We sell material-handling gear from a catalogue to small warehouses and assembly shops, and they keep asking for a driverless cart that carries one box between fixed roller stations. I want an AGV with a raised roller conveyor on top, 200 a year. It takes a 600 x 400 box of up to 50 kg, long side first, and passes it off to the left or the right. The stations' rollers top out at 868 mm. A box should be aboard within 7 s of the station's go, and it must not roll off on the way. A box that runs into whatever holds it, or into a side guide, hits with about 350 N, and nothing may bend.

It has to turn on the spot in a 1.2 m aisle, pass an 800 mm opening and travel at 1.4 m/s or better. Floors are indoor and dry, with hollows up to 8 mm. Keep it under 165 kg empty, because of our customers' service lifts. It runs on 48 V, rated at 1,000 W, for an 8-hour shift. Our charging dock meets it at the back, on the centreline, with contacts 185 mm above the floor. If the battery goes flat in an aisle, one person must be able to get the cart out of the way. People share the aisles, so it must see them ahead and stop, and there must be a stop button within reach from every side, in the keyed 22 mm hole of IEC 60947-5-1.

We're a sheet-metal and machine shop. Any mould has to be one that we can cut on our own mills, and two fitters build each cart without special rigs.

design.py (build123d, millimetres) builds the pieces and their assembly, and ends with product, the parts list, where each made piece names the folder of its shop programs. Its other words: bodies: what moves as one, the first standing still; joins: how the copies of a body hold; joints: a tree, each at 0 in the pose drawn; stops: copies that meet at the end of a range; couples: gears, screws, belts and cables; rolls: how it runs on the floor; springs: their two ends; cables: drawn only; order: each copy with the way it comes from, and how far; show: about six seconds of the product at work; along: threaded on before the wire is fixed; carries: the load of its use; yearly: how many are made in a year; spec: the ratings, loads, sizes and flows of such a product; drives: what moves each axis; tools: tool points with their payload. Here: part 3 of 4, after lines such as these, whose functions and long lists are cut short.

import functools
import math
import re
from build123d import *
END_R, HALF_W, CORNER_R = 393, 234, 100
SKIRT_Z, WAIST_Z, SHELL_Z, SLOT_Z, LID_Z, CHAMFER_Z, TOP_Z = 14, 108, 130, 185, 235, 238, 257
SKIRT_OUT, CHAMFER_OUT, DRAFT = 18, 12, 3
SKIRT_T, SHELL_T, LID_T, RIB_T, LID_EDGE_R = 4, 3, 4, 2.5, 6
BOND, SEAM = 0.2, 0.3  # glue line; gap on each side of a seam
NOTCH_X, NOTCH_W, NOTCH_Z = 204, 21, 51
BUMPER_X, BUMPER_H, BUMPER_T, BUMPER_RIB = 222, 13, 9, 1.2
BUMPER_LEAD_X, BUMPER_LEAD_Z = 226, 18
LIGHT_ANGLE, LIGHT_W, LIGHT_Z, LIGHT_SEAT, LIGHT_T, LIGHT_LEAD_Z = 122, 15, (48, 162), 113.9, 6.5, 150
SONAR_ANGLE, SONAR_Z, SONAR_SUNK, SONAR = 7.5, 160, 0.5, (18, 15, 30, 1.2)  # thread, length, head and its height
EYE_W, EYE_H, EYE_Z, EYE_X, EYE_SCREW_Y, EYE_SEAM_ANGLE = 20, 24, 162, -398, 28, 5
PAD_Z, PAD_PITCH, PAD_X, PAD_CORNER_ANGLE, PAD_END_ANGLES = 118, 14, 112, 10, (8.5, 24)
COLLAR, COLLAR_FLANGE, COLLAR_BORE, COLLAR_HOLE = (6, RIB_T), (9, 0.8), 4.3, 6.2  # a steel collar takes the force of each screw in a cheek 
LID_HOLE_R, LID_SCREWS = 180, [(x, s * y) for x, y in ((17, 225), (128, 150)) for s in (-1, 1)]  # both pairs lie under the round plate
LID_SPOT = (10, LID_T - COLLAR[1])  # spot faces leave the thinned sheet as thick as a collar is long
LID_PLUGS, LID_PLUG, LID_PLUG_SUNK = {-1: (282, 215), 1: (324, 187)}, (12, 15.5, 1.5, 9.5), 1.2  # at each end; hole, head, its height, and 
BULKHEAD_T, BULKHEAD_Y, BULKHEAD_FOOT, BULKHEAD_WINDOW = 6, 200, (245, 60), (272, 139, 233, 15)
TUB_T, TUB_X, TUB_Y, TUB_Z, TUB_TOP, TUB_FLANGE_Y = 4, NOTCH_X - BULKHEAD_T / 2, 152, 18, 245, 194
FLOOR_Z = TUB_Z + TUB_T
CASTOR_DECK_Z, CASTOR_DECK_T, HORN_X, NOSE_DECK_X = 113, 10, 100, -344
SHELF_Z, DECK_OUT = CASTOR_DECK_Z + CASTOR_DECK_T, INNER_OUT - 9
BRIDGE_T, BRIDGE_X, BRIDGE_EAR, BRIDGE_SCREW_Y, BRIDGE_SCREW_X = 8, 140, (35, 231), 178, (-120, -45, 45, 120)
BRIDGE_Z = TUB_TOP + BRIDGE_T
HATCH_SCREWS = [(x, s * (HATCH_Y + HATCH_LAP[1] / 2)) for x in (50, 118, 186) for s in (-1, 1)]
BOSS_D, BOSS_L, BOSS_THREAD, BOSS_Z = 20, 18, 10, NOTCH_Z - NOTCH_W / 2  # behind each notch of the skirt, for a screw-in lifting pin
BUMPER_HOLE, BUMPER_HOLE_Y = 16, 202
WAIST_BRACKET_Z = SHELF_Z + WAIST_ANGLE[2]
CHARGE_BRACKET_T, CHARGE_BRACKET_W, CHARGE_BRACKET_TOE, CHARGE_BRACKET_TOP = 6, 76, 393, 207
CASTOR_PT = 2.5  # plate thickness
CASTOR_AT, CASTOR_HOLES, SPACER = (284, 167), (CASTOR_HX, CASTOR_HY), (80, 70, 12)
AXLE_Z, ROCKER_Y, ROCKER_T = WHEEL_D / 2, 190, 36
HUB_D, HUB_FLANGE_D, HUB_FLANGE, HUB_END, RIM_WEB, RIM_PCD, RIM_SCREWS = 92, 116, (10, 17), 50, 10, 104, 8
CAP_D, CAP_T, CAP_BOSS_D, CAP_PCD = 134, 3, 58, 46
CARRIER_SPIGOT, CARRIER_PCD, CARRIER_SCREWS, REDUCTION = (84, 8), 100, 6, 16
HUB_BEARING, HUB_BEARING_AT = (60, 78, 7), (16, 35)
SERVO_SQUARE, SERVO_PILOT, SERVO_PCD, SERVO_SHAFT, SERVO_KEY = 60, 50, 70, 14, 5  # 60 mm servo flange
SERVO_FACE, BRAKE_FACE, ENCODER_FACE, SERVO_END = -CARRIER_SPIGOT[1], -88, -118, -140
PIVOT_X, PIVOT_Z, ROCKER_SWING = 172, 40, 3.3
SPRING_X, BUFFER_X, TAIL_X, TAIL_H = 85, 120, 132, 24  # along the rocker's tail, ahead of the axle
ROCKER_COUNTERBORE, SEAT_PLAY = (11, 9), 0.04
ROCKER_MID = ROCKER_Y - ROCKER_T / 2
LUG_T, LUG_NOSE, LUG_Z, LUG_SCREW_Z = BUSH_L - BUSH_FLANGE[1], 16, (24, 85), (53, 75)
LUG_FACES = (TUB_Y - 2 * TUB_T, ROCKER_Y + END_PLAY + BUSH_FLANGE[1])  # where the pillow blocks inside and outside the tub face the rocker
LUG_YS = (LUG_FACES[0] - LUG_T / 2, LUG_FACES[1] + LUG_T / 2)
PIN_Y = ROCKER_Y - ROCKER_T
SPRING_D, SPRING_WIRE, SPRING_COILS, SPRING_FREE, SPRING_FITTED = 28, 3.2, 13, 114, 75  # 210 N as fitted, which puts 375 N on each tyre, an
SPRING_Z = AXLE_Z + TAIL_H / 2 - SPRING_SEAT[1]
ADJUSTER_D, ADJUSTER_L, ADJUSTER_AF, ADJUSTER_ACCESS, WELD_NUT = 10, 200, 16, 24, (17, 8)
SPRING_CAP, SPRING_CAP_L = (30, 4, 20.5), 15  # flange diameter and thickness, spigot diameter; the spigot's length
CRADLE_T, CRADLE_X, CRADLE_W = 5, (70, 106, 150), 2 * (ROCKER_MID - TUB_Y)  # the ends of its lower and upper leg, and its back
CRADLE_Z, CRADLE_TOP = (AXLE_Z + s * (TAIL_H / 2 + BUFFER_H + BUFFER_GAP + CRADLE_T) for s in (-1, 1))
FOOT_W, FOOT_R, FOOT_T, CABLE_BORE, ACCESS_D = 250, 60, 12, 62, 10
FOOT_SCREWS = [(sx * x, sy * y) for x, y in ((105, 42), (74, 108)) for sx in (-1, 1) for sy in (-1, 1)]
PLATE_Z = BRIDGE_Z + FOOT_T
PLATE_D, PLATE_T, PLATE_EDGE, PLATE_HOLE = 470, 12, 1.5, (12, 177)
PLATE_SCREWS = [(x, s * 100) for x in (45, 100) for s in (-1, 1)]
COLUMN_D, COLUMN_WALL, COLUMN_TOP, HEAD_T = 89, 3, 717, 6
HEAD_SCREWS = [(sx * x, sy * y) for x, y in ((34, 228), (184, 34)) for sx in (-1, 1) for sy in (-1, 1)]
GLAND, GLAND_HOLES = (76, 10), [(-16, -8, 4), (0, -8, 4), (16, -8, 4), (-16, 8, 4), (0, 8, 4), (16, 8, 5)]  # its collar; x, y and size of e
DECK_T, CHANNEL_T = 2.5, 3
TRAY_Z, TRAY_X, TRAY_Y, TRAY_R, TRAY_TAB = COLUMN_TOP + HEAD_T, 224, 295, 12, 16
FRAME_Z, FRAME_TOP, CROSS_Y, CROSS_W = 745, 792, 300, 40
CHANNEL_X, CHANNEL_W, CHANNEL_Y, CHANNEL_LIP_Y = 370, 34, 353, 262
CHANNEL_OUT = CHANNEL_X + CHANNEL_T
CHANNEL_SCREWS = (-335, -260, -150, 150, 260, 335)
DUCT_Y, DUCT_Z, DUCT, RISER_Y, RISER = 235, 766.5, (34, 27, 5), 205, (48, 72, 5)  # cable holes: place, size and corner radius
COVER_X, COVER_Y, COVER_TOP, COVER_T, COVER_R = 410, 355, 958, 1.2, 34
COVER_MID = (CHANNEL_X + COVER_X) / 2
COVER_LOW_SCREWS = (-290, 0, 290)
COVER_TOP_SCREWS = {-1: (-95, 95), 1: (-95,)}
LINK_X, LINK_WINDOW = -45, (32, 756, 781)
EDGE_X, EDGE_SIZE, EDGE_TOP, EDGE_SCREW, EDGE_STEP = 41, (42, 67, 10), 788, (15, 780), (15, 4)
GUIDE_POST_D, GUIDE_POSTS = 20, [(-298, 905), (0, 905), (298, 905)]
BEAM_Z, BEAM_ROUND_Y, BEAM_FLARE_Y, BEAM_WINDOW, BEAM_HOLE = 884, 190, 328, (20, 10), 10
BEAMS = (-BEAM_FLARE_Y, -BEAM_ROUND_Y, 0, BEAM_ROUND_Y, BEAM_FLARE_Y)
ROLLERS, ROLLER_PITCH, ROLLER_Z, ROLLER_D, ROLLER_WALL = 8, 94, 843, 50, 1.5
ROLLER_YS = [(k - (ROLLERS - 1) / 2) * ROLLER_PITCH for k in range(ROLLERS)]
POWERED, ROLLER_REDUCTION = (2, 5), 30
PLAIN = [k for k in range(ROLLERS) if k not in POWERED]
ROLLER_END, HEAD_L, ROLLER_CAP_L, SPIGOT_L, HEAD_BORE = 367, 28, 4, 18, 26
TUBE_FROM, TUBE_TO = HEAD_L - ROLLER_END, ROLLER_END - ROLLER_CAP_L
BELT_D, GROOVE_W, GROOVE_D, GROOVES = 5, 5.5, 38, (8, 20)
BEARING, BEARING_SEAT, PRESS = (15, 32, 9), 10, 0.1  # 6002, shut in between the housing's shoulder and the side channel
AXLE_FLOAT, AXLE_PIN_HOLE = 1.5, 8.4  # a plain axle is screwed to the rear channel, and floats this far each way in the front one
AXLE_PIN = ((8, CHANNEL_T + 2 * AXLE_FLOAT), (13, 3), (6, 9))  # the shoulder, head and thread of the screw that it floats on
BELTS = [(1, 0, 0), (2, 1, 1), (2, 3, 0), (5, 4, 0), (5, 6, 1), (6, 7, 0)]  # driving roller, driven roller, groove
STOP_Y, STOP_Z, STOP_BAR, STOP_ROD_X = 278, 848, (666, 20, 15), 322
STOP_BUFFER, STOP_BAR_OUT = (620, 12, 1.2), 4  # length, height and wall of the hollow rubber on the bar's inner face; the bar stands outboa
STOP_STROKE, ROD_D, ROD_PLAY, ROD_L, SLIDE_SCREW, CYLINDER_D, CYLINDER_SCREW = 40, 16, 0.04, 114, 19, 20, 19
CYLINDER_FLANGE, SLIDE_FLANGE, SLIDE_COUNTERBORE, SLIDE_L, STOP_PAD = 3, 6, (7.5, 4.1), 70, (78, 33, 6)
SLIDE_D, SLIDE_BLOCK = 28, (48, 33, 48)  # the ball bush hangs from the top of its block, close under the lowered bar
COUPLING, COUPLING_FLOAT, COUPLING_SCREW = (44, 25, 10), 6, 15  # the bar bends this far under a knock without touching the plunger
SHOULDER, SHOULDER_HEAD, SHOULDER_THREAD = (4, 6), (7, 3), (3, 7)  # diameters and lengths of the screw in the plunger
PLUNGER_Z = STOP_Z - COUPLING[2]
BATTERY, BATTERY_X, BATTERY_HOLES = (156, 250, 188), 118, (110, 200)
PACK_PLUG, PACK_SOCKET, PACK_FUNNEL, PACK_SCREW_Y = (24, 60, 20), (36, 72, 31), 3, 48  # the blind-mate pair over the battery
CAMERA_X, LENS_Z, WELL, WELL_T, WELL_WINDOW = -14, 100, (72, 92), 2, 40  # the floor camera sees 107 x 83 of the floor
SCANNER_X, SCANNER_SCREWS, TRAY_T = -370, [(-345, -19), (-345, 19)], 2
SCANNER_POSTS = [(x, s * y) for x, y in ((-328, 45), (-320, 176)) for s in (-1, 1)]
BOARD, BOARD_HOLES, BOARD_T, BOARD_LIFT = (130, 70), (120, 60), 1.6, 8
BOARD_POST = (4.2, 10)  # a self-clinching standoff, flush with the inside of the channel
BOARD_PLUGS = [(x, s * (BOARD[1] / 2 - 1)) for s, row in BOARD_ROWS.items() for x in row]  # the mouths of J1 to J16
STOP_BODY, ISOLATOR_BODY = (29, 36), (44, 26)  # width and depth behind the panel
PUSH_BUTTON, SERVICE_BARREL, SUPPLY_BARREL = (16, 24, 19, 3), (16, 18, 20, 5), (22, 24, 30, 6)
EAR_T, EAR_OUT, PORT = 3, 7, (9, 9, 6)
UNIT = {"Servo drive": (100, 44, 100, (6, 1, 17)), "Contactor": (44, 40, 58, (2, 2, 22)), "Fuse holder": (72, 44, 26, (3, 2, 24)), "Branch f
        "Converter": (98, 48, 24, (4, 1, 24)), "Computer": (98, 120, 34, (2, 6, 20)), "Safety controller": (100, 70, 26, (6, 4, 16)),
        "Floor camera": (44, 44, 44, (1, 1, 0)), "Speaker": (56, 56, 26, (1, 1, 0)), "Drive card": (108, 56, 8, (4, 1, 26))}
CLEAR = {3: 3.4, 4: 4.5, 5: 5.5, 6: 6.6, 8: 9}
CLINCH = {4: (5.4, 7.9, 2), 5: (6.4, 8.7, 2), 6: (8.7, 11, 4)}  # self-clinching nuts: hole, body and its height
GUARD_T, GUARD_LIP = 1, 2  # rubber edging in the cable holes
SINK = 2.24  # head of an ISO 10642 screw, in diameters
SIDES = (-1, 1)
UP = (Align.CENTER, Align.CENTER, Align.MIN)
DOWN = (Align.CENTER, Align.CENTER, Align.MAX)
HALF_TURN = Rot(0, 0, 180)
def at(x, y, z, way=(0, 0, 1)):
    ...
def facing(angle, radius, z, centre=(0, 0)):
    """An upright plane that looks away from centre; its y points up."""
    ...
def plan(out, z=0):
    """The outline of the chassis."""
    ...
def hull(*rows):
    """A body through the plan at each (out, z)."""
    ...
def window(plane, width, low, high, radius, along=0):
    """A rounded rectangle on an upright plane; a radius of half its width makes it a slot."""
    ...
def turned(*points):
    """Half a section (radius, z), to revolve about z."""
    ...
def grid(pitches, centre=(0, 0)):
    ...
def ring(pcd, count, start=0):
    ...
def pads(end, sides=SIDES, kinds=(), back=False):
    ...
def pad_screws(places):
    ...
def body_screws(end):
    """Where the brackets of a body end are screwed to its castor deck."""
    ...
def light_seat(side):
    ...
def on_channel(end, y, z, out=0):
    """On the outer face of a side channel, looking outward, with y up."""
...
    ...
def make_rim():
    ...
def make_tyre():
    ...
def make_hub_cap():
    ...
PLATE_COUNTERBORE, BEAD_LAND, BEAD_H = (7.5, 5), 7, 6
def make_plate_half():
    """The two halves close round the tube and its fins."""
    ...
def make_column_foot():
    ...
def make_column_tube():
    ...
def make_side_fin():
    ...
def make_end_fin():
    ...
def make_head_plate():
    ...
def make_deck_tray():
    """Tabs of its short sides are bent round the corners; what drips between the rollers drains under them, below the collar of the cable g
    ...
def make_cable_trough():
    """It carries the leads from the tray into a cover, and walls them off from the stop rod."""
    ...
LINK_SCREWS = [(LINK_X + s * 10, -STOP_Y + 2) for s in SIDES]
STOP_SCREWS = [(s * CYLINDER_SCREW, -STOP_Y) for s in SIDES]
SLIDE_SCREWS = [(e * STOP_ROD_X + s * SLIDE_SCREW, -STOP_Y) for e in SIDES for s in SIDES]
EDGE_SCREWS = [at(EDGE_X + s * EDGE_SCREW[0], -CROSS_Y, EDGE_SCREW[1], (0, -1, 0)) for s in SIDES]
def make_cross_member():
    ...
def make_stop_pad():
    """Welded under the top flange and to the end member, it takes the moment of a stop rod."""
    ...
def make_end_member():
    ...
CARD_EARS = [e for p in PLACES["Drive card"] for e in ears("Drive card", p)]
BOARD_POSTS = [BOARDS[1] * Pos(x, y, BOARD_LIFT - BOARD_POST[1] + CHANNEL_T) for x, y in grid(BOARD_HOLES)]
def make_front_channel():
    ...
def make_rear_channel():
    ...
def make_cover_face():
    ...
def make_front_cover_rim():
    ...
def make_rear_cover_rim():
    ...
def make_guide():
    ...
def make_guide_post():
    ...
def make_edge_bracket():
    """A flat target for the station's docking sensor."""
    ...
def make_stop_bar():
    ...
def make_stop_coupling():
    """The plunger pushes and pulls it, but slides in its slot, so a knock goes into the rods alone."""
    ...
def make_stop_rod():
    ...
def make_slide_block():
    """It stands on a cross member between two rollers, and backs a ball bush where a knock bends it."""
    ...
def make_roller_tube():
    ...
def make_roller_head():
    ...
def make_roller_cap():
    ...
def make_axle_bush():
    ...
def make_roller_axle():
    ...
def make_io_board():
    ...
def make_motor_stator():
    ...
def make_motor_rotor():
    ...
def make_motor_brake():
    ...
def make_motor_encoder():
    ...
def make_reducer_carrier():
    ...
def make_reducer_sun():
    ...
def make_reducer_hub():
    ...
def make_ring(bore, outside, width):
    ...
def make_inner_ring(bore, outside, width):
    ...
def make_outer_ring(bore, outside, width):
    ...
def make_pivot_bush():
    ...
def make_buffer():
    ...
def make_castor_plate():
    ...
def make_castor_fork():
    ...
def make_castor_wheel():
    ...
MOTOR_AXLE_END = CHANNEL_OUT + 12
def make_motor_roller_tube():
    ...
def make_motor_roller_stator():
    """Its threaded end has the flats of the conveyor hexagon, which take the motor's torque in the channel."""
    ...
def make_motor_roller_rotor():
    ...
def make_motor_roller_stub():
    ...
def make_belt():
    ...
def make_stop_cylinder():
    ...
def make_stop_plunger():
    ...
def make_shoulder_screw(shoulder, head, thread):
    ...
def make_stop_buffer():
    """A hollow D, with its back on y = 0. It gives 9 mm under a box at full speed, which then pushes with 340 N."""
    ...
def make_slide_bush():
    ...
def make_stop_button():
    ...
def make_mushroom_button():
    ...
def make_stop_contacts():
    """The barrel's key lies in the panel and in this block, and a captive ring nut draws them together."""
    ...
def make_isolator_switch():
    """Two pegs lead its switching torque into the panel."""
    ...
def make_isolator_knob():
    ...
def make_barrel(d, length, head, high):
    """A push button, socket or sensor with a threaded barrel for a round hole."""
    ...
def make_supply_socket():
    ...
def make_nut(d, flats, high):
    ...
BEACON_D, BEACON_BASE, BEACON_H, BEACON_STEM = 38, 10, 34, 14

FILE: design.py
def make_beacon_base():
    with BuildPart() as base:
        Cylinder(BEACON_D / 2, BEACON_BASE, align=UP)
        Cylinder(22 / 2, BEACON_STEM, align=DOWN)
    return base.part


def make_beacon_dome():
    with BuildPart() as dome:
        with Locations((0, 0, BEACON_BASE)):
            Cylinder(BEACON_D / 2, BEACON_H - BEACON_BASE, align=UP)
        fillet(dome.edges().filter_by(GeomType.CIRCLE).sort_by(Axis.Z)[-1], 17)
    return dome.part


def make_light_strip():
    with BuildPart() as light:
        extrude(window(Plane.XY, LIGHT_W, *LIGHT_Z, LIGHT_W), LIGHT_T)
        fillet(light.edges().group_by(Axis.Z)[-1], 1.5)
    return light.part


def make_bumper():
    with BuildPart() as edge:
        out, low, high = SKIRT_OUT + BUMPER_T, SKIRT_Z, SKIRT_Z + BUMPER_H
        add(hull((out - 2, low), (out, low + 2), (out, low + 4), (out - BUMPER_RIB, low + 5), (out, low + 6), (out, high - 5), (out - 2 * BUMPER_RIB, high - 4), (out - 2, high - 2), (out - 4, high)))
        extrude(plan(SKIRT_OUT + BOND / 2), TOP_Z, mode=Mode.SUBTRACT)
        split(bisect_by=Plane.YZ.offset(BUMPER_X))
    return edge.part


SCANNER_BODY, SCANNER_BACK = (52, 50, 40), 32


def make_scanner():
    """Its top face lies under the tray, and the optics stand in the slot."""
    with BuildPart() as scanner:
        with Locations((SCANNER_BACK - SCANNER_BODY[0] / 2, 0)):
            Box(*SCANNER_BODY, align=DOWN)
        revolve(turned((0, 0), (20, 0), (20, 5), (15, 44), (16, 44), (16, 48), (0, 48)), Axis.Z)
        with Locations(*[(x - SCANNER_X, y) for x, y in SCANNER_SCREWS]):
            Hole(3 / 2, 9)
    return scanner.part


def make_obstacle_camera():
    with BuildPart() as camera:
        Box(2 * EYE_SCREW_Y + 10, EYE_H + 4, 3, align=UP)
        Box(EYE_W - 1, EYE_H - 1, 9, align=DOWN)
        with GridLocations(2 * EYE_SCREW_Y, 0, 2, 1):
            Hole(3.2 / 2)
    return camera.part


def make_charge_block():
    with BuildPart() as charger:
        with BuildSketch():
            RectangleRounded(2 * CHARGE_SCREW + 16, 44, 4)
        extrude(amount=12)
        with Locations((0, 0, 12)):
            with GridLocations(34, 20, 2, 2):
                Box(24, 10, 4, align=UP)
        with GridLocations(2 * CHARGE_SCREW, 0, 2, 1):
            Cylinder(4 / 2, 9, align=UP, mode=Mode.SUBTRACT)
    return charger.part


BARRIER_BACK = 17


def make_light_barrier():
    with BuildPart() as sensor:
        with Locations((0, 0, BARRIER_BACK)):
            Cylinder(12 / 2, 28, align=DOWN)
        with BuildSketch():
            RegularPolygon(17 / 2, 6, major_radius=False)
        extrude(amount=4)
    return sensor.part


LINK_SIZE = (36, 26, 33)


def make_optical_link():
    with BuildPart() as link:
        with Locations((0, -4)):
            Box(*LINK_SIZE, align=DOWN)
        with Locations((0, -4 - LINK_SIZE[1] / 2, 0)):
            Box(LINK_SIZE[0], 16, 16, align=DOWN, mode=Mode.SUBTRACT)
        with Locations(*[(x - LINK_X, 0) for x, y in LINK_SCREWS]):
            Hole(3 / 2, 9)
    return link.part


def make_battery():
    with BuildPart() as pack:
        with BuildSketch():
            RectangleRounded(*BATTERY[:2], 8)
        extrude(amount=BATTERY[2])
        with Locations((0, 0, BATTERY[2])):
            Box(*PACK_PLUG, align=UP)
        chamfer(pack.edges().group_by(Axis.Z)[-1], 1)
        with GridLocations(*BATTERY_HOLES, 2, 2):
            Cylinder(5 / 2, 12, align=UP, mode=Mode.SUBTRACT)
    return pack.part


def make_battery_socket():
    """It hangs under the bridge; its funnel finds the plug of the rising pack."""
    width, length, high = PACK_PLUG
    with BuildPart() as socket:
        Box(*PACK_SOCKET, align=DOWN)
        with BuildSketch():
            RectangleRounded(18, 2 * PACK_SCREW_Y + 12, 4)
            with GridLocations(0, 2 * PACK_SCREW_Y, 1, 2):
                Circle(CLEAR[4] / 2, mode=Mode.SUBTRACT)
        extrude(amount=-EAR_T)
        with Locations((0, 0, TUB_Z + BATTERY[2] + high + 2 - TUB_TOP)):
            Box(width + 0.6, length + 0.6, high, align=DOWN, mode=Mode.SUBTRACT)
        chamfer(socket.faces().sort_by(Axis.Z)[0].inner_wires()[0].edges(), PACK_FUNNEL)
    return socket.part


def sockets(name):
    length, width, high, (nx, ny, pitch) = UNIT[name]
    return [((i - (nx - 1) / 2) * pitch, (j - (ny - 1) / 2) * pitch, high) for i in range(nx) for j in range(ny)]


def make_unit(name):
    """A boxed unit with two ears, and keyed sockets on its top."""
    length, width, high, _ = UNIT[name]
    with BuildPart() as unit:
        with BuildSketch():
            RectangleRounded(length, width, 3)
        extrude(amount=high)
        with BuildSketch():
            RectangleRounded(length + 2 * EAR_OUT + 12, 18, 4)
            with GridLocations(length + 2 * EAR_OUT, 0, 2, 1):
                Circle(CLEAR[4] / 2, mode=Mode.SUBTRACT)
        extrude(amount=EAR_T)
        with Locations(*sockets(name)):
            Box(*PORT, align=UP)
        if name == "Servo drive":
            with Locations((0, 0, high / 2)):
                with GridLocations(10, width, 9, 2):
                    Box(6, 12, high - 20, mode=Mode.SUBTRACT)  # cooling ribs
        if name == "Speaker":
            with PolarLocations(10, 8):
                Cylinder(2.5, high / 2, align=UP, mode=Mode.SUBTRACT)  # sound holes
    return unit.part


# Bought: fasteners

KEY = {3: 2.5, 4: 3, 5: 4, 6: 5, 8: 6}


@functools.cache
def make_screw(kind, d, length):
    r, tip = d / 2, 0.1 * d
    cap, button = {3: 5.5, 4: 7, 5: 8.5, 6: 10, 8: 13}.get(d, 2 * d) / 2, {3: 5.7, 4: 7.6, 5: 9.5, 6: 10.5, 8: 14}.get(d, 2 * d) / 2
    head = {"ISO4762": [(r, 0), (cap, 0), (cap, 0.9 * d), (0.9 * cap, d), (0, d)],
            "ISO7380": [(r, 0), (button, 0), (button, 0.08 * d), (0.8 * button, 0.33 * d), (0.42 * button, 0.55 * d), (0, 0.55 * d)],
            "ISO10642": [(r, r - SINK * r), (SINK * r, 0), (0, 0)],
            "sems": [(r, 0), (1.5 * d, 0), (1.5 * d, 1), (cap, 1), (cap, 1 + 0.9 * d), (0.9 * cap, 1 + d), (0, 1 + d)],
            "TAPPING": [(r, 0), (2.8, 0), (2.8, 1.4), (1.9, 2.4), (0, 2.4)],
            "connector": [(r, 0), (7.25, 0), (7.25, 1), (6, 2), (0, 2)]}[kind]
    with BuildPart() as screw:
        revolve(turned((0, -length), (r - tip, -length), (r, tip - length), *head), Axis.Z)
        with BuildSketch(Plane.XY.offset(head[-1][1])):
            RegularPolygon(KEY.get(d, 2) * (0.5 if kind in ("ISO4762", "sems") else 0.38), 6, major_radius=False)
        extrude(amount=-0.4 * d, mode=Mode.SUBTRACT)
    return screw.part


def make_adjusting_screw():
    with BuildPart() as screw:
        Cylinder(ADJUSTER_D / 2, ADJUSTER_L, align=DOWN)
        with BuildSketch():
            RegularPolygon(ADJUSTER_AF / 2, 6, major_radius=False)
        extrude(amount=6.4)
    return screw.part


def make_lock_nut():
    with BuildPart() as nut:
        add(make_nut(ADJUSTER_D, ADJUSTER_AF, 8.4))
        Cylinder(7.5, 11.4, align=UP)  # the collar with the nylon ring
        Hole(ADJUSTER_D / 2)
    return nut.part


def make_lid_plug():
    hole, head, high, deep = LID_PLUG
    r, grip = hole / 2, LID_T - LID_PLUG_SUNK
    with BuildPart() as plug:
        revolve(turned((0, high), (head / 2 - 1, high), (head / 2, LID_PLUG_SUNK), (head / 2, 0), (r - 0.05, 0), (r - 0.05, -grip), (r + 0.35, -grip - 0.6), (r - 0.55, -deep),
                       (r - 1.1, -deep), (r - 1.1, 0), (0, 0)), Axis.Z)
        with Locations((0, 0, -0.8)):
            with PolarLocations(r, 4):
                Box(r, 1.5, deep, align=DOWN, mode=Mode.SUBTRACT)  # slots between the fingers
    return plug.part


def make_clinch_nut(d):
    shank, body, high = CLINCH[d]
    with BuildPart() as nut:
        Cylinder(body / 2, high, align=UP)
        Cylinder(shank / 2, 0.9, align=DOWN)
        Hole(d / 2)
    return nut.part


def make_guard(width, high, radius, t):
    """Rubber edging round a cable hole, in a wall that lies under z = 0."""
    layers = ((GUARD_LIP, GUARD_T, GUARD_T, Mode.ADD), (0, 0, t, Mode.ADD), (GUARD_LIP, -t, GUARD_T, Mode.ADD), (-GUARD_T, GUARD_T, t + 2 * GUARD_T, Mode.SUBTRACT))
    with BuildPart() as guard:
        for grow, top, deep, mode in layers:
            with BuildSketch(Plane.XY.offset(top)):
                if radius < width / 2:
                    RectangleRounded(width + 2 * grow, high + 2 * grow, radius + grow)
                else:
                    Circle(radius + grow)
            extrude(amount=-deep, mode=mode)
    return guard.part


def make_grommet(d, t):
    return make_guard(d, d, d / 2, t)


def make_head_grommet():
    """It seals the column round each lead."""
    r, wall, (collar, high) = CABLE_BORE / 2, HEAD_T + DECK_T, GLAND
    with BuildPart() as gland:
        revolve(turned((0, high), (collar / 2 - 3, high), (collar / 2, 0), (r, 0), (r, -wall), (r + GUARD_LIP, -wall), (r, -wall - 2), (r - 3, -wall - 2), (r - 3, 0), (0, 0)), Axis.Z)
        for x, y, d in GLAND_HOLES:
            with Locations((x, y)):
                Hole(d / 2 + 0.1)
    return gland.part


def make_riser_guard():
    with BuildPart() as guard:
        add(make_guard(*RISER, DECK_T + CHANNEL_T))
        split(bisect_by=Plane.YZ, keep=Keep.BOTTOM)
    return guard.part


def make_standoff(d, flats, length):
    with BuildPart() as post:
        with BuildSketch():
            RegularPolygon(flats / 2, 6, major_radius=False)
        extrude(amount=length)
        Cylinder(d / 2, 2 * d, align=DOWN)
        with Locations((0, 0, length)):
            Hole(d / 2, 2 * d)
    return post.part


# Where the copies stand

FLIP = Rot(180, 0, 0)
TURNS = (Location(), HALF_TURN)
ENDS = (HALF_TURN, Location())
ROCKERS = [facing(90, 0, AXLE_Z, (0, s * ROCKER_MID)).location for s in SIDES]
LUGS = [PIVOT * Pos(0, 0, s * y) for s in SIDES for y in LUG_YS]
TAILS = [Pos(-SPRING_X, s * ROCKER_MID, 0) for s in SIDES]
WAIST_BRACKETS = [p * Pos(0, WAIST_BRACKET_Z - PAD_Z) * FLIP for e in SIDES for p in pads(e, back=True)]
BOSSES = [at(e * NOTCH_X, s * BULKHEAD_FOOT[0], BOSS_Z, (0, s, 0)) for e in SIDES for s in SIDES]
STOP_PANELS = (RIB_T, RIB_T, COVER_T, COVER_T)
ROLLER_ENDS = [ROLLER_AT[k] * turn * Pos(0, 0, -ROLLER_END) for k in PLAIN for turn in (Location(), FLIP)]
BEARING_AT = Pos(0, 0, BEARING_SEAT - BEARING[2])


def lifted(places, high):
    return [p * Pos(0, 0, high) for p in places]


def behind(places, deep):
    return [p * Pos(0, 0, -deep) * FLIP for p in places]


def spread(places, spots, z):
    return [p * Pos(x, y, z) for p in places for x, y in spots]


ORIGIN = [Location()]
CHEEK_COLLARS, LID_COLLARS = pad_screws(pads(-1, kinds=["corner"])), spread(ENDS, LID_SCREWS, TOP_Z - LID_SPOT[1])
NOSE_SCREWS = [p for s in SIDES for kind, seat in (("side", 0), ("corner", COLLAR_FLANGE[1])) for p in lifted(pad_screws(pads(-1, [s], [kind])), seat)]
# kind, diameter, length, and the place of each head; machine screws in or near plastics have a dry nylon locking patch, and the others medium-strength thread locker
SCREWS = {
    "Castor screw": ("ISO7380", 8, 25, behind(spread(CASTORS, grid(CASTOR_HOLES), 0), CASTOR_PT)),
    "Reducer screw": ("ISO4762", 6, 35, behind(spread(AXLES, ring(CARRIER_PCD, CARRIER_SCREWS, 30), 0), ROCKER_T - ROCKER_COUNTERBORE[1])),
    "Motor screw": ("ISO4762", 5, 16, behind(spread(AXLES, ring(SERVO_PCD, 4, 45), SERVO_FACE), 8)),
    "Bracket screw": ("ISO7380", 6, 16, [at(TUB_X + BULKHEAD_T, s * y, z, (1, 0, 0)) for s in SIDES for y in LUG_YS for z in LUG_SCREW_Z]),
    "Pin screw": ("ISO4762", 6, 30, [p * q for p in ROCKERS for q in PINCH_SCREWS]),
    "Rim screw": ("ISO4762", 5, 16, spread(AXLES, ring(RIM_PCD, RIM_SCREWS), HUB_FLANGE[1] + RIM_WEB)),
    "Hub cap screw": ("ISO10642", 3, 8, spread(AXLES, ring(CAP_PCD, 3, 90), HUB_END + CAP_T + 0.5)),
    "Battery screw": ("ISO10642", 5, 12, behind(spread(ORIGIN, grid(BATTERY_HOLES, (BATTERY_X, 0)), TUB_Z), TUB_T)),
    "Hatch screw": ("ISO10642", 4, 8, behind(spread(ORIGIN, HATCH_SCREWS, TUB_Z), TUB_T)),
    "Battery socket screw": ("ISO4762", 4, 10, behind(spread(ORIGIN, [(BATTERY_X, s * PACK_SCREW_Y) for s in SIDES], TUB_TOP), EAR_T)),
    "Floor camera screw": ("ISO4762", 4, 8, lifted(tapped_for_units(LENS_Z), EAR_T)),
    "Unit screw": ("ISO4762", 4, 8, lifted(tapped_for_units(FLOOR_Z) + tapped_for_units(SHELF_Z), EAR_T)),
    "Card screw": ("ISO7380", 4, 8, lifted(CARD_EARS, EAR_T)),
    "Board screw": ("ISO7380", 3, 6, spread(BOARDS, grid(BOARD_HOLES), BOARD_LIFT + BOARD_T)),
    "Scanner screw": ("ISO7380", 3, 8, spread(ORIGIN, SCANNER_SCREWS, SLOT_Z)),
    "Scanner tray screw": ("ISO7380", 4, 8, spread(ORIGIN, SCANNER_POSTS, SLOT_Z)),
    "Camera screw": ("TAPPING", 2.9, 9.5, spread([EYE], [(s * EYE_SCREW_Y, 0) for s in SIDES], 3)),
    "Charge block screw": ("ISO7380", 4, 16, behind(spread([CHARGE_BLOCK], [(s * CHARGE_SCREW, 0) for s in SIDES], 0), RIB_T + CHARGE_BRACKET_T)),
    "Bridge screw": ("ISO10642", 6, 16, spread(ORIGIN, [(x, s * BRIDGE_SCREW_Y) for x in BRIDGE_SCREW_X for s in SIDES], BRIDGE_Z)),
    "Foot screw": ("ISO10642", 8, 20, spread(ORIGIN, FOOT_SCREWS, PLATE_Z)),
    "Waist screw": ("ISO7380", 4, 8, NOSE_SCREWS + pad_screws(pads(1))),
    "Body screw": ("sems", 5, 15, behind(spread(ORIGIN, body_screws(-1) + body_screws(1), SHELF_Z), CASTOR_DECK_T)),
    "Lid screw": ("ISO7380", 4, 10, lifted(LID_COLLARS, COLLAR_FLANGE[1])),
    "Plate screw": ("ISO4762", 4, 16, spread(TURNS, PLATE_SCREWS, PLATE_Z + PLATE_T - PLATE_COUNTERBORE[1])),
    "Head screw": ("ISO4762", 6, 10, spread(ORIGIN, HEAD_SCREWS, TRAY_Z + DECK_T)),
    "Link screw": ("ISO7380", 3, 8, spread(TURNS, LINK_SCREWS, FRAME_TOP)),
    "Edge bracket screw": ("ISO7380", 4, 10, lifted([t * p for t in TURNS for p in EDGE_SCREWS], EDGE_SIZE[2] - EDGE_STEP[1])),
    "Cylinder screw": ("ISO4762", 4, 8, spread(TURNS, STOP_SCREWS, FRAME_TOP + CYLINDER_FLANGE)),
    "Slide screw": ("ISO4762", 4, 60, spread(TURNS, SLIDE_SCREWS, FRAME_TOP + SLIDE_BLOCK[2] + SLIDE_FLANGE - SLIDE_COUNTERBORE[1])),
    "Stop bar screw": ("ISO7380", 5, 25, spread(TURNS, [(e * STOP_ROD_X, -STOP_Y) for e in SIDES], STOP_Z + STOP_BAR[2])),
    "Coupling screw": ("ISO10642", 4, 25, spread(TURNS, [(e * COUPLING_SCREW, -STOP_Y) for e in SIDES], STOP_Z + STOP_BAR[2])),
    "Channel screw": ("ISO4762", 5, 8, spread(ENDS, [(COVER_MID, y) for y in CHANNEL_SCREWS], FRAME_TOP + CHANNEL_T)),
    "Axle screw": ("connector", 6, 10, [on_channel(1, ROLLER_YS[k], ROLLER_Z) for k in PLAIN]),
    "Guide screw": ("ISO7380", 5, 10, [on_channel(e, y, z) for e in SIDES for y, z in GUIDE_POSTS]),
    "Cover screw": ("ISO7380", 5, 6, behind(spread(ENDS, [(COVER_MID, y) for y in COVER_LOW_SCREWS], FRAME_Z), COVER_T)),
    "Cover top screw": ("connector", 6, 10, [Pos(e * COVER_MID, y, COVER_TOP) for e in SIDES for y in COVER_TOP_SCREWS[e]]),
}
# Self-clinching nuts in thin sheet: their screws, how far behind the heads they sit, and the pieces that they are pressed into
NUTS = {
    "Bridge nut": ("Bridge screw", BRIDGE_T + TUB_T, ["Tub-1"]),
    "Floor camera nut": ("Floor camera screw", EAR_T + WELL_T, ["Camera well-1"]),
    "Channel nut": ("Channel screw", CHANNEL_T + DECK_T, ["End member-1", "End member-2"]),
    "Cover nut": ("Cover screw", COVER_T + DECK_T, ["End member-1", "End member-2"]),
    "Cover top nut": ("Cover top screw", COVER_T + CHANNEL_T, ["Front channel-1", "Front channel-1", "Rear channel-1"]),
    "Card nut": ("Card screw", EAR_T + CHANNEL_T, ["Rear channel-1"]),
    "Cylinder nut": ("Cylinder screw", CYLINDER_FLANGE + DECK_T, ["Cross member-1", "Cross member-2"]),
    "Edge bracket nut": ("Edge bracket screw", EDGE_SIZE[2] - EDGE_STEP[1] + DECK_T, ["Cross member-1", "Cross member-2"]),
}
WINDOW_W, WINDOW_LOW, WINDOW_HIGH, WINDOW_CORNER = BULKHEAD_WINDOW


def placed(piece, places):
    return [p * piece for p in places]


def screws(name):
    return placed(make_screw(*SCREWS[name][:3]), SCREWS[name][3])


def nuts(name):
    screw, deep, _ = NUTS[name]
    return placed(make_clinch_nut(SCREWS[screw][1]), behind(SCREWS[screw][3], deep))


def units(name):
    return placed(make_unit(name), PLACES[name])


if __name__ == "__main__":
    assembly = Compound(children=[
        make_tub(),  # Tub-1
        *placed(make_bulkhead(), [t * Pos(TUB_X, 0) for t in ENDS]),  # Bulkhead
        make_front_deck(),  # Front deck-1
        make_rear_deck(),  # Rear deck-1
        *placed(make_lifting_boss(), BOSSES),  # Lifting boss
        *placed(make_bumper_bar(), ENDS),  # Bumper bar
        *placed(make_spring_cradle(), [Pos(0, s * (TUB_Y + CRADLE_W / 2)) * HALF_TURN for s in SIDES]),  # Spring cradle
        make_harness_shelf(),  # Harness shelf-1
        make_tie_bar(),  # Tie bar-1
        *placed(make_nut(ADJUSTER_D, *WELD_NUT), lifted(TAILS, CRADLE_Z + CRADLE_T)),  # Weld nut
        *placed(make_guard(WINDOW_W, WINDOW_HIGH - WINDOW_LOW, WINDOW_CORNER, BULKHEAD_T), [facing(90 - 90 * e, TUB_X + BULKHEAD_T, (WINDOW_LOW + WINDOW_HIGH) / 2).location for e in SIDES]),  # Bulkhead guard
        *placed(make_grommet(BUMPER_HOLE, CASTOR_DECK_T), [Pos(e * BUMPER_LEAD_X, BUMPER_HOLE_Y, SHELF_Z) for e in SIDES]),  # Deck grommet
        Pos(0, 0, BRIDGE_Z) * make_bridge(),  # Bridge-1
        *placed(make_castor_spacer(), CASTORS),  # Castor spacer
        *placed(make_castor_shim(), lifted(CASTORS, SPACER[2])),  # Castor shim
        *placed(make_castor_plate(), CASTORS),  # Castor plate
        *placed(make_castor_fork(), CASTORS),  # Castor fork
        *placed(make_castor_wheel(), CASTORS),  # Castor wheel
        *placed(make_rocker(), ROCKERS),  # Rocker
        *placed(make_pivot_bush(), [at(PIVOT_X, s * y, PIVOT_Z, (0, -s * way, 0)) for s in SIDES for y, way in zip(LUG_FACES, SIDES)]),  # Pivot bush
        *placed(make_pivot_pin(), [at(PIVOT_X, s * PIN_Y, PIVOT_Z, (0, s, 0)) for s in SIDES]),  # Pivot pin
        *placed(make_pivot_bracket(), LUGS),  # Pivot bracket
        *placed(make_buffer(), [Pos(-BUFFER_X, s * ROCKER_MID, AXLE_Z) * t * Pos(0, 0, TAIL_H / 2) for s in SIDES for t in (Location(), FLIP)]),  # Buffer
        *placed(make_spring(), lifted(TAILS, SPRING_Z)),  # Spring
        *placed(make_spring_cap(), lifted(TAILS, SPRING_Z + SPRING_FITTED)),  # Spring cap
        *placed(make_adjusting_screw(), behind(lifted(TAILS, CRADLE_Z), 0)),  # Adjusting screw
        *placed(make_lock_nut(), lifted(TAILS, SPRING_Z + SPRING_FITTED + SPRING_CAP[1])),  # Lock nut
        *placed(make_motor_stator(), AXLES),  # Motor stator
        *placed(make_motor_rotor(), AXLES),  # Motor rotor
        *placed(make_motor_brake(), AXLES),  # Motor brake
        *placed(make_motor_encoder(), AXLES),  # Motor encoder
        *placed(make_reducer_carrier(), AXLES),  # Reducer carrier
        *placed(make_reducer_sun(), AXLES),  # Reducer sun
        *placed(make_reducer_hub(), AXLES),  # Reducer hub
        *placed(make_inner_ring(*HUB_BEARING), [p * Pos(0, 0, z) for p in AXLES for z in HUB_BEARING_AT]),  # Hub bearing inner ring
        *placed(make_outer_ring(*HUB_BEARING), [p * Pos(0, 0, z) for p in AXLES for z in HUB_BEARING_AT]),  # Hub bearing outer ring
        *placed(make_ring(*HUB_BEARING[:2], 5), lifted(AXLES, HUB_FLANGE[0] + 0.5)),  # Hub seal
        *placed(make_rim(), AXLES),  # Rim
        *placed(make_tyre(), AXLES),  # Tyre
        *placed(make_hub_cap(), lifted(AXLES, HUB_END)),  # Hub cap
        make_battery_tray(),  # Battery tray-1
        Pos(BATTERY_X, 0, TUB_Z) * make_battery(),  # Battery-1
        Pos(BATTERY_X, 0, TUB_TOP) * make_battery_socket(),  # Battery socket-1
        *units("Servo drive"),  # Servo drive
        *units("Contactor"),  # Contactor
        *units("Fuse holder"),  # Fuse holder
        *units("Branch fuse block"),  # Branch fuse block
        *units("Converter"),  # Converter
        *units("Computer"),  # Computer
        *units("Safety controller"),  # Safety controller
        *units("Floor camera"),  # Floor camera
        Pos(CAMERA_X, 0) * make_camera_well(),  # Camera well-1
        *units("Speaker"),  # Speaker
        *placed(make_standoff(3, 5.5, BOARD_LIFT), spread(BOARDS[:1], grid(BOARD_HOLES), 0)),  # Board standoff
        *placed(make_ring(3, *BOARD_POST), lifted(BOARD_POSTS, -CHANNEL_T)),  # Board post
        *placed(make_io_board(), lifted(BOARDS, BOARD_LIFT)),  # IO board

        *placed(make_standoff(4, 7, SLOT_Z - TRAY_T - SHELF_Z), spread(ORIGIN, SCANNER_POSTS, SHELF_Z)),  # Scanner post
        make_scanner_tray(),  # Scanner tray-1
        Pos(SCANNER_X, 0, SLOT_Z - TRAY_T) * make_scanner(),  # Scanner-1
        make_front_skirt(),  # Front skirt-1
        make_rear_skirt(),  # Rear skirt-1
        make_left_rail(),  # Left rail-1
        make_right_rail(),  # Right rail-1
        make_tail_rail(),  # Tail rail-1
        *placed(make_waist_bracket(), WAIST_BRACKETS),  # Waist bracket
        make_left_side_panel(),  # Left side panel-1
        make_right_side_panel(),  # Right side panel-1
        make_tail_shell(),  # Tail shell-1
        make_left_cheek(),  # Left cheek-1
        make_right_cheek(),  # Right cheek-1
        make_front_panel(),  # Front panel-1
        make_rear_panel(),  # Rear panel-1
        *placed(make_arch_trim_a(), TURNS),  # Arch trim A
        *placed(make_arch_trim_b(), TURNS),  # Arch trim B
        *placed(make_bumper(), ENDS),  # Bumper
        *placed(make_light_strip(), [light_seat(s).location for s in SIDES]),  # Light strip
        HALF_TURN * make_front_lid(),  # Front lid-1
        make_lid(),  # Lid-1
        *placed(make_lid_plug(), [p for e, t in zip(SIDES, ENDS) for p in spread([t], lid_plugs(e), TOP_Z - LID_PLUG_SUNK)]),  # Lid plug
        *placed(make_screw_collar(), CHEEK_COLLARS + LID_COLLARS),  # Screw collar
        *placed(make_mushroom_button(), STOP_BUTTONS[:2]),  # Mushroom button
        *placed(make_stop_button(), STOP_BUTTONS[2:]),  # Stop button
        *placed(make_stop_contacts(), [p * Pos(0, 0, -t) for p, t in zip(STOP_BUTTONS, STOP_PANELS)]),  # Stop contacts
        *placed(make_barrel(*PUSH_BUTTON), PUSH_BUTTONS),  # Push button
        SERVICE_SOCKET * make_barrel(*SERVICE_BARREL),  # Service socket-1
        *placed(make_nut(16, 19, 2.5), behind([*PUSH_BUTTONS, SERVICE_SOCKET], RIB_T)),  # Button nut
        *placed(make_barrel(*SONAR), SONARS),  # Ultrasonic sensor
        *placed(make_nut(SONAR[0], 24, 4), behind(SONARS, SHELL_T)),  # Sensor nut
        EYE * make_obstacle_camera(),  # Obstacle camera-1
        ISOLATOR * make_isolator_knob(),  # Isolator knob-1
        ISOLATOR * Pos(0, 0, -RIB_T) * make_isolator_switch(),  # Isolator switch-1
        SUPPLY_SOCKET * make_supply_socket(),  # Supply socket-1
        *placed(make_nut(22, 27, 3), behind([SUPPLY_SOCKET], RIB_T)),  # Socket nut
        CHARGE_BLOCK * make_charge_block(),  # Charge block-1
        make_charge_bracket(),  # Charge bracket-1
        Pos(0, 0, PLATE_Z) * make_column_foot(),  # Column foot-1
        Pos(0, 0, PLATE_Z) * make_column_tube(),  # Column tube-1
        *placed(make_end_fin(), TURNS),  # End fin
        *placed(make_side_fin(), [t * QUARTER for t in TURNS]),  # Side fin
        Pos(0, 0, COLUMN_TOP) * make_head_plate(),  # Head plate-1
        Pos(0, 0, PLATE_Z) * make_grommet(CABLE_BORE, FOOT_T),  # Foot grommet-1
        Pos(0, 0, TRAY_Z + DECK_T) * make_head_grommet(),  # Head grommet-1
        *placed(make_plate_half(), lifted(ENDS, PLATE_Z)),  # Plate half
        Pos(0, 0, TRAY_Z) * make_deck_tray(),  # Deck tray-1
        *placed(make_cross_member(), TURNS),  # Cross member
        *placed(make_end_member(), ENDS),  # End member
        *placed(make_stop_pad(), [t * Pos(e * STOP_ROD_X, -STOP_Y, FRAME_TOP - DECK_T) * turn for t in TURNS for e, turn in zip(SIDES, ENDS)]),  # Stop pad
        *placed(make_cable_trough(), spread(ENDS, [(0, s * DUCT_Y) for s in SIDES], FRAME_Z)),  # Cable trough
        *placed(make_guard(*DUCT, DECK_T), [on_channel(e, s * DUCT_Y, DUCT_Z, DECK_T - CHANNEL_T) for e in SIDES for s in SIDES]),  # Duct guard
        *placed(make_riser_guard(), spread(ENDS, [(CHANNEL_X + CHANNEL_W, s * RISER_Y) for s in SIDES], FRAME_TOP + CHANNEL_T)),  # Riser guard
        *placed(make_optical_link(), [t * Pos(LINK_X, LINK_SCREWS[0][1], FRAME_TOP - DECK_T) for t in TURNS]),  # Optical link
        *placed(make_edge_bracket(), [t * facing(-90, CROSS_Y + EDGE_SIZE[2], EDGE_TOP - EDGE_SIZE[1] / 2, (EDGE_X, 0)).location for t in TURNS]),  # Edge bracket
        *placed(make_stop_cylinder(), spread(TURNS, [(0, -STOP_Y)], FRAME_TOP)),  # Stop cylinder
        *placed(make_stop_plunger(), spread(TURNS, [(0, -STOP_Y)], PLUNGER_Z)),  # Stop plunger
        *placed(make_shoulder_screw(SHOULDER, SHOULDER_HEAD, SHOULDER_THREAD), spread(TURNS, [(0, -STOP_Y)], PLUNGER_Z)),  # Shoulder screw
        *placed(make_stop_coupling(), spread(TURNS, [(0, -STOP_Y)], STOP_Z)),  # Stop coupling
        *placed(make_slide_block(), spread(TURNS, [(e * STOP_ROD_X, -STOP_Y) for e in SIDES], FRAME_TOP)),  # Slide block
        *placed(make_slide_bush(), spread(TURNS, [(e * STOP_ROD_X, -STOP_Y) for e in SIDES], FRAME_TOP + SLIDE_BLOCK[2])),  # Slide bush
        *placed(make_stop_rod(), spread(TURNS, [(e * STOP_ROD_X, -STOP_Y) for e in SIDES], STOP_Z)),  # Stop rod
        *placed(make_stop_bar(), spread(TURNS, [(0, -STOP_Y)], STOP_Z)),  # Stop bar
        *placed(make_stop_buffer(), spread(TURNS, [(0, STOP_BAR[1] / 2 - STOP_BAR_OUT - STOP_Y)], STOP_Z + STOP_BAR[2] / 2)),  # Stop buffer
        make_front_channel(),  # Front channel-1
        make_rear_channel(),  # Rear channel-1
        *placed(make_roller_tube(), lifted([ROLLER_AT[k] for k in PLAIN], TUBE_FROM)),  # Roller tube
        *placed(make_roller_head(), ROLLER_ENDS[::2]),  # Roller head
        *placed(make_roller_cap(), ROLLER_ENDS[1::2]),  # Roller cap
        *placed(make_inner_ring(*BEARING), [p * BEARING_AT for p in ROLLER_ENDS]),  # Roller bearing inner ring
        *placed(make_outer_ring(*BEARING), [p * BEARING_AT for p in ROLLER_ENDS]),  # Roller bearing outer ring
        *placed(make_axle_bush(), [p * BEARING_AT for p in ROLLER_ENDS]),  # Axle bush
        *placed(make_roller_axle(), lifted([ROLLER_AT[k] for k in PLAIN], AXLE_FLOAT / 2)),  # Roller axle
        *placed(make_shoulder_screw(*AXLE_PIN), [on_channel(-1, ROLLER_YS[k], ROLLER_Z, -CHANNEL_T - AXLE_FLOAT) for k in PLAIN]),  # Axle shoulder screw
        *placed(make_motor_roller_tube(), [ROLLER_AT[k] for k in POWERED]),  # Motor roller tube
        *placed(make_roller_head(), lifted([ROLLER_AT[k] for k in POWERED], -ROLLER_END)),  # Motor roller head
        *placed(make_motor_roller_stator(), [ROLLER_AT[k] for k in POWERED]),  # Motor roller stator
        *placed(make_motor_roller_rotor(), [ROLLER_AT[k] for k in POWERED]),  # Motor roller rotor
        *placed(make_motor_roller_stub(), lifted([ROLLER_AT[k] for k in POWERED], -ROLLER_END)),  # Motor roller stub
        *placed(make_nut(12, 18, 6), lifted([ROLLER_AT[k] for k in POWERED], CHANNEL_OUT)),  # Axle nut
        *placed(make_belt(), [ROLLER_AT[min(a, b)] * Pos(0, 0, GROOVES[g] - ROLLER_END) for a, b, g in BELTS]),  # Belt
        *placed(make_guide(), ENDS),  # Guide
        *placed(make_guide_post(), [on_channel(e, y, z, -CHANNEL_T) for e in SIDES for y, z in GUIDE_POSTS]),  # Guide post
        *placed(make_light_barrier(), [on_channel(-1, y, BEAM_Z) for y in BEAMS]),  # Light receiver
        *placed(make_light_barrier(), [on_channel(1, y, BEAM_Z) for y in BEAMS]),  # Light sender
        *units("Drive card"),  # Drive card
        *placed(make_cover_face(), ENDS),  # Cover face
        make_front_cover_rim(),  # Front cover rim-1
        make_rear_cover_rim(),  # Rear cover rim-1
        BEACON * make_beacon_base(),  # Beacon base-1
        BEACON * make_beacon_dome(),  # Beacon dome-1
        *placed(make_nut(22, 27, 3), behind([BEACON], COVER_T)),  # Beacon nut
        *screws("Castor screw"),  # Castor screw
        *screws("Reducer screw"),  # Reducer screw
        *screws("Motor screw"),  # Motor screw
        *screws("Bracket screw"),  # Bracket screw
        *screws("Pin screw"),  # Pin screw
        *screws("Rim screw"),  # Rim screw
        *screws("Hub cap screw"),  # Hub cap screw
        *screws("Battery screw"),  # Battery screw
        *screws("Hatch screw"),  # Hatch screw
        *screws("Battery socket screw"),  # Battery socket screw
        *screws("Floor camera screw"),  # Floor camera screw
        *screws("Unit screw"),  # Unit screw
        *screws("Card screw"),  # Card screw
        *screws("Board screw"),  # Board screw
        *screws("Scanner screw"),  # Scanner screw
        *screws("Scanner tray screw"),  # Scanner tray screw
        *screws("Camera screw"),  # Camera screw
        *screws("Charge block screw"),  # Charge block screw
        *screws("Bridge screw"),  # Bridge screw
        *screws("Foot screw"),  # Foot screw
        *screws("Waist screw"),  # Waist screw
        *screws("Body screw"),  # Body screw
        *screws("Lid screw"),  # Lid screw
        *screws("Plate screw"),  # Plate screw
        *screws("Head screw"),  # Head screw
        *screws("Link screw"),  # Link screw
        *screws("Edge bracket screw"),  # Edge bracket screw
        *screws("Cylinder screw"),  # Cylinder screw
        *screws("Slide screw"),  # Slide screw
        *screws("Stop bar screw"),  # Stop bar screw
        *screws("Coupling screw"),  # Coupling screw
        *screws("Channel screw"),  # Channel screw
        *screws("Axle screw"),  # Axle screw
        *screws("Guide screw"),  # Guide screw
        *screws("Cover screw"),  # Cover screw
        *screws("Cover top screw"),  # Cover top screw
        *nuts("Bridge nut"),  # Bridge nut
        *nuts("Floor camera nut"),  # Floor camera nut
        *nuts("Channel nut"),  # Channel nut
        *nuts("Cover nut"),  # Cover nut
        *nuts("Cover top nut"),  # Cover top nut
        *nuts("Card nut"),  # Card nut
        *nuts("Cylinder nut"),  # Cylinder nut
        *nuts("Edge bracket nut"),  # Edge bracket nut
    ])


# Cables

BEND, STUB = 3.25, 1.5  # bend radius, and straight length at a plug, in diameters
POWER, SAFETY, SIGNAL = "orange rubber", "yellow rubber", "black rubber"


def socket(name, copy, number):
    return PLACES[name][copy - 1] * Pos(sockets(name)[number - 1]) * Pos(0, 0, PORT[2])


def plug(board, number):
    x, y = BOARD_PLUGS[number - 1]
    return BOARDS[board - 1] * at(x, y, BOARD_LIFT + BOARD_T + 3, (0, y, 0))


def back(place, deep, x=0, y=0):
    return place * Pos(x, y, -deep) * FLIP


def mark(body, point, way):
    return [body, [round(v, 2) + 0 for v in point], [round(v, 4) + 0 for v in way]]


def lead(d, finish, start, end, runs):
    """runs: straight lengths, each to one or two coordinates; a letter alone runs until it is level with the far plug."""
    first, last = ((p * Pos(0, 0, STUB * d)).position for p in (start, end))
    path = [start.position, first]
    for run in runs.split():
        goals = dict(re.findall(r"([xyz])(-?\d*)", run))
        path.append(Vector([float(goals[axis] or there) if axis in goals else here for axis, here, there in zip("xyz", path[-1], last)]))
    path = [*path[:-1], last, end.position]
    ways = [(b - a).normalized() for a, b in zip(path, path[1:])]
    through = [mark("chassis", path[0], ways[0])]
    for point, before, after in zip(path[1:], ways, ways[1:]):
        angle = math.radians(before.get_angle(after))
        if angle > 0.01:
            inward, steps = (after - before * before.dot(after)).normalized(), math.ceil(angle / 0.55)
            centre = point + (inward - before * math.tan(angle / 2)) * (BEND * d)
            for a in (angle * k / steps for k in range(steps + 1)):
                through.append(mark("chassis", centre + (before * math.sin(a) - inward * math.cos(a)) * (BEND * d), before * math.cos(a) + inward * math.sin(a)))
    return {"d": d, "finish": finish, "through": [*through, mark("chassis", path[-1], ways[-1])]}


def bight(d, finish, start, end, body, high):
    """A free arch from a drive to its motor, with slack for the rocker's travel."""
    a, b = start.position, end.position
    near, far = Vector(a.X, a.Y, high), Vector(b.X, b.Y, high)
    crown = (near + far) / 2 + Vector(0, 0, (far - near).length / 2)
    return {"d": d, "finish": finish, "through": [mark("chassis", a, (0, 0, 1)), mark("chassis", near, (0, 0, 1)), mark("chassis", crown, (far - near).normalized()), mark(body, b, (0, 0, -1))]}


PACK = [at(BATTERY_X + PACK_SOCKET[0] / 2, s * PACK_SOCKET[1] / 4, TUB_TOP - 20, (1, 0, 0)) for s in (-1, 1, 0)]  # charging, supply and data
ISOLATED = [back(ISOLATOR, RIB_T + ISOLATOR_BODY[1], x, y) for x, y in grid((ISOLATOR_BODY[0] / 2, ISOLATOR_BODY[0] / 2))]
STOP_CONTACTS = [back(p, t + STOP_BODY[1]) for p, t in zip(STOP_BUTTONS, STOP_PANELS)]
BUTTON_PLUGS = [back(p, PUSH_BUTTON[1]) for p in PUSH_BUTTONS]
BUMPER_LEADS = [at(e * BUMPER_LEAD_X, HALF_W + SKIRT_OUT + BOND / 2, BUMPER_LEAD_Z, (0, -1, 0)) for e in SIDES]
LIGHT_LEADS = [back(light_seat(s).location, 0, 0, LIGHT_LEAD_Z) for s in SIDES]
SCANNER_PLUGS = [at(SCANNER_X + SCANNER_BACK, s * SCANNER_BODY[1] / 4, SLOT_Z - TRAY_T - SCANNER_BODY[2] / 2, (1, 0, 0)) for s in SIDES]
EYE_PLUG = EYE * at(0, -EYE_H / 2 - 2, 1.5, (0, -1, 0))
LINK_PLUGS = [at(-s * LINK_X - LINK_SIZE[0] / 2, s * STOP_Y, (FRAME_Z + FRAME_TOP) / 2, (-1, 0, 0)) for s in SIDES]
CYLINDER_PLUGS = [at(-CYLINDER_D / 2, s * STOP_Y, (TRAY_Z + FRAME_Z) / 2 + 1, (-1, 0, 0)) for s in SIDES]
ROLLER_LEADS = [ROLLER_AT[k] * Pos(0, 0, MOTOR_AXLE_END) for k in POWERED]
RECEIVERS = [on_channel(-1, y, BEAM_Z, BARRIER_BACK) for y in BEAMS]
SENDERS = [[on_channel(1, y + s * 3, BEAM_Z, BARRIER_BACK) for s in SIDES] for y in BEAMS]

# Supply rails
#   48 V main   battery 48 V 24 Ah through its blind-mate socket, 30 A slow fuse, isolator; 22 A at most for long, 55 A for two seconds; twisted pairs of 4 mm2
#   48 V drive  the main rail behind contactors 1 and 2 in series; 25 A peak to each servo drive, which limits its own inrush; twisted pairs of 2.5 mm2
#   48 V small  the main rail behind the 10 A fuse; 8 A at most to both converters; pairs of 1.5 mm2
#   charging    20 A, straight to the pack's own poles, which are dead until the dock closes the two pilot pads
#   by hand     a portable charger in the supply socket feeds the main rail behind the isolator, through the 20 A fuse. It charges a flat pack where the robot stands;
#               with the isolator off it runs the controls without the pack, so that the brakes can be released and the robot pushed
#   24 V logic  converter 1, 10 A, 4 A in all; branch fuses: computer with cameras 3 A, safety controller with coils, scanner and brakes 5 A, board 1 2 A
#   24 V deck   converter 2, 10 A; branch fuses: board 2 2 A; and, each through a relay of the safety controller, the stop cylinders 3 A and the drive cards 10 A on 1.5 mm2
# Drivers and inputs
#   wheel motor and brake   socket 6 of its servo drive; the encoder on 5; safe speed output on 4; bus on 3; safe stop, torque off and 24 V on 2
#   battery                 its management board tells the computer charge, current, temperature and faults by CAN, through the blind-mate socket
#   motor rollers           one drive card each, with the Hall sensors in the same lead; run, direction and creep from J5 of board 2
#   stop cylinders          the bridges of board 2, J3 and J4, fed only through J6; the same six-core leads take 24 V and 0 V to both end switches, and bring back their outputs
#   conveyor interlock      The robot travels only with both stops up. Standing at a station that signals ready, it lowers the stop on that side, and never both.
#                           To unload, the rollers run towards the lowered stop; to load, away from it, and only while the far stop reports that it is up.
#                           They drop from 0.26 to 0.05 m/s when the box breaks the light barrier 70 mm ahead of the far buffer, and with both stops up they only creep
#   stop buttons, bumpers, scanner fields   two channels each on the safety controller. It cuts the drive cards and the stop cylinders at once, and has
#                           the wheels braked at 1.5 m/s2; after 1.2 s at most it takes the torque off, lets the brakes fall in and drops both contactors
#   wheel speeds, docking request   safety controller: it picks the scanner's field by speed and turn, and allows the narrow docking field only below 0.3 m/s.
#                           Astern, where only the bumper guards, it trips above 0.05 m/s: the robot then stops in 2.5 mm of the edge's 9, and it reverses only into its charger
#   reset and brake release buttons   safety controller: with the torque off, the brakes stay open while the release is held
#   ultrasonic sensors, start button, light strips, speaker   board 1
#   light barriers, optical links, beacon   board 2
#   cameras, scanner data and service socket   computer
# The leads are tied through the slots of the harness shelf, the tie bar and the troughs, and to adhesive mounts on the tray, near their plugs and at both ends of the column;
# ties and plug bodies are left out
CABLES = [
    lead(8, POWER, PACK[1], socket("Fuse holder", 1, 1), "x158 x172z216 x y z"),  # battery to fuse
    lead(8, POWER, socket("Fuse holder", 1, 2), ISOLATED[3], "z176 x234z190 z226 y96 x278 x294z x314 x318y x"),  # fuse to isolator
    lead(8, POWER, ISOLATED[1], socket("Contactor", 1, 1), "x236 x220z216 x-116 y-54 z138 xz122 z108 yz102 z"),  # isolator to contactors
    lead(8, POWER, socket("Contactor", 1, 3), socket("Contactor", 2, 1), "z114 y z"),
    lead(7, POWER, socket("Contactor", 2, 2), socket("Servo drive", 1, 1), "z166 y-66 xy-80 y z"),  # contactors to drives
    lead(7, POWER, socket("Contactor", 2, 4), socket("Servo drive", 2, 1), "z110 xz124 z158 y z"),
    lead(7, POWER, back(CHARGE_BLOCK, 0), PACK[0], "x248 x236z216 x206 x192y x170 x156z x"),  # charging
    lead(7, POWER, back(SUPPLY_SOCKET, SUPPLY_BARREL[1]), socket("Fuse holder", 1, 5), "x z232 y178 z192 yz178 z"),  # supply socket to its fuse
    lead(4, SIGNAL, PACK[2], socket("Computer", 1, 6), "x z192 yz184 z"),  # battery data
    lead(7, POWER, ISOLATED[2], socket("Fuse holder", 1, 4), "x y132 y146z190 y z"),  # isolator to the two smaller fuses
    lead(5, POWER, socket("Fuse holder", 1, 3), socket("Converter", 2, 3), "z166 x258z176 z202 y108 x z174 yz164 z"),  # small fuse to the converters, looped through
    lead(5, POWER, socket("Converter", 2, 4), socket("Converter", 1, 3), "z166 y84z176 z208 y z176 xz168 z"),
    lead(5, SIGNAL, socket("Converter", 1, 1), socket("Branch fuse block", 1, 1), "z180 y-144 xy-154 y z"),  # converters to the branch fuses
    lead(5, SIGNAL, socket("Converter", 2, 1), socket("Branch fuse block", 1, 2), "z208 y z182 xz172 z"),
    lead(4, SIGNAL, socket("Branch fuse block", 1, 7), socket("Computer", 1, 11), "z166 x288z174 z194 y-60 xy-52 y z"),  # 24 V logic
    lead(4, SIGNAL, socket("Branch fuse block", 1, 5), socket("Safety controller", 1, 15), "z214 y-60 x z174 y z"),
    lead(4, SIGNAL, socket("Branch fuse block", 1, 3), plug(1, 1), "z214 y-108 x-208 z156 yz152 z136 x-224 x-228z x"),
    lead(4, SIGNAL, socket("Branch fuse block", 1, 4), plug(2, 1), "z202 y-40 x224 x216z214 x-16 y8 z752 y38 y40z728 y218 x-202 x-206z750 x-338 x-346y222 x-356 x-364z758 x-384 z802 y62 xy58 y40 z y"),  # 24 V deck
    lead(4, SIGNAL, socket("Branch fuse block", 1, 6), socket("Safety controller", 1, 19), "z208 y-62 x258y-54 y x222 x214z214 x z"),
    lead(5, SIGNAL, socket("Branch fuse block", 1, 8), socket("Safety controller", 1, 23), "z214 y-48 x24 x18z216 x y z"),
    lead(4, SAFETY, socket("Safety controller", 1, 10), plug(2, 6), "z214 x-122 x-114z208 x0 y-8 z752 y-38 y-40z728 y-218 x-202 x-206z750 x-338 x-346y-222 x-356 x-364z758 x-384 z y46 xy50 y"),  # switched supply of the stop cylinders
    lead(5, SAFETY, socket("Safety controller", 1, 14), socket("Drive card", 2, 4), "z214 y8 x-128 x-118z224 x-100 x-90z214 x16 z756 x50 x56z730 x206 y182 y192z750 y222 x360 x370z760 x404 z870 y z x"),  # switched supply of the drive cards
    lead(5, SAFETY, socket("Drive card", 2, 1), socket("Drive card", 1, 4), "x404 y x"),
    lead(4, SAFETY, socket("Safety controller", 1, 1), socket("Contactor", 1, 2), "z174 y z144 x z"),  # contactor coils
    lead(4, SAFETY, socket("Safety controller", 1, 5), socket("Contactor", 2, 3), "z174 x z110 yz98 z"),
    lead(4, SAFETY, socket("Safety controller", 1, 9), socket("Servo drive", 1, 2), "z174 x y z"),  # safe stop, safe torque off and brakes
    lead(4, SAFETY, socket("Safety controller", 1, 21), socket("Servo drive", 2, 2), "z174 x z146 yz138 z"),
    lead(4, SAFETY, socket("Safety controller", 1, 13), socket("Servo drive", 1, 4), "z174 x y z"),  # wheel speeds
    lead(4, SAFETY, socket("Safety controller", 1, 17), socket("Servo drive", 2, 4), "z184 x z162 yz140 z"),
    lead(4, SAFETY, socket("Safety controller", 1, 16), STOP_CONTACTS[0], "z166 y70z174 z194 y z x"),  # stop buttons
    lead(4, SAFETY, socket("Safety controller", 1, 11), STOP_CONTACTS[1], "z168 x-256z176 z196 y x-206 x-200z214 x242 z x"),
    lead(4, SAFETY, socket("Safety controller", 1, 6), STOP_CONTACTS[2], "z214 x-126 x-118z208 x-30 x-28y20 x0 z232 y8z240 z752 y38 y40z728 y236 x-204 x-208z750 x-358 x-366z758 x z900 y z"),
    lead(4, SAFETY, socket("Safety controller", 1, 2), STOP_CONTACTS[3], "z214 x-128 x-120z224 x-104 x-96z214 x16 y-8 z752 y-38 y-40z728 y-236 x204 x208z750 x358 x366z758 x z900 y z"),
    lead(3, SAFETY, socket("Safety controller", 1, 24), BUMPER_LEADS[0], "z172 y202 x z y"),  # bumpers
    lead(3, SAFETY, socket("Safety controller", 1, 22), BUMPER_LEADS[1], "z214 x y202 z y"),
    lead(4, SAFETY, socket("Safety controller", 1, 4), SCANNER_PLUGS[1], "z192 y0 z x-314 x-326y x"),  # scanner fields
    lead(3, SAFETY, socket("Safety controller", 1, 3), BUTTON_PLUGS[2], "z170 y-82 z214 x204 x210z218 x286 x290z x346 x350y x"),  # reset button
    lead(3, SAFETY, socket("Safety controller", 1, 12), BUTTON_PLUGS[1], "z190 x-268z196 z214 y-68 x270 z x336 x340y x"),  # brake release button
    lead(4, SIGNAL, socket("Computer", 1, 10), socket("Safety controller", 1, 8), "z174 x286z182 z202 y x224 x216z214 x-104 x-112z224 x z"),  # docking request and state
    lead(4, SIGNAL, socket("Computer", 1, 1), socket("Servo drive", 1, 3), "z196 x246 x240y x224 x218z214 x z"),  # bus
    lead(4, SIGNAL, socket("Computer", 1, 5), socket("Servo drive", 2, 3), "z186 x222 y z214 x z"),
    lead(4, SIGNAL, socket("Computer", 1, 2), plug(1, 2), "z196 x224 x218z214 x-208 z162 yz154 z136 x-224 x-228z x"),
    lead(4, SIGNAL, socket("Computer", 1, 4), plug(2, 2), "z188 y-54z194 z214 x14 x6z222 x-16 y-8 z752 x-44 x-46z728 x-204 y-196 y-200z750 y-228 x-360 x-368z758 x-390 z y42 xy50 y"),
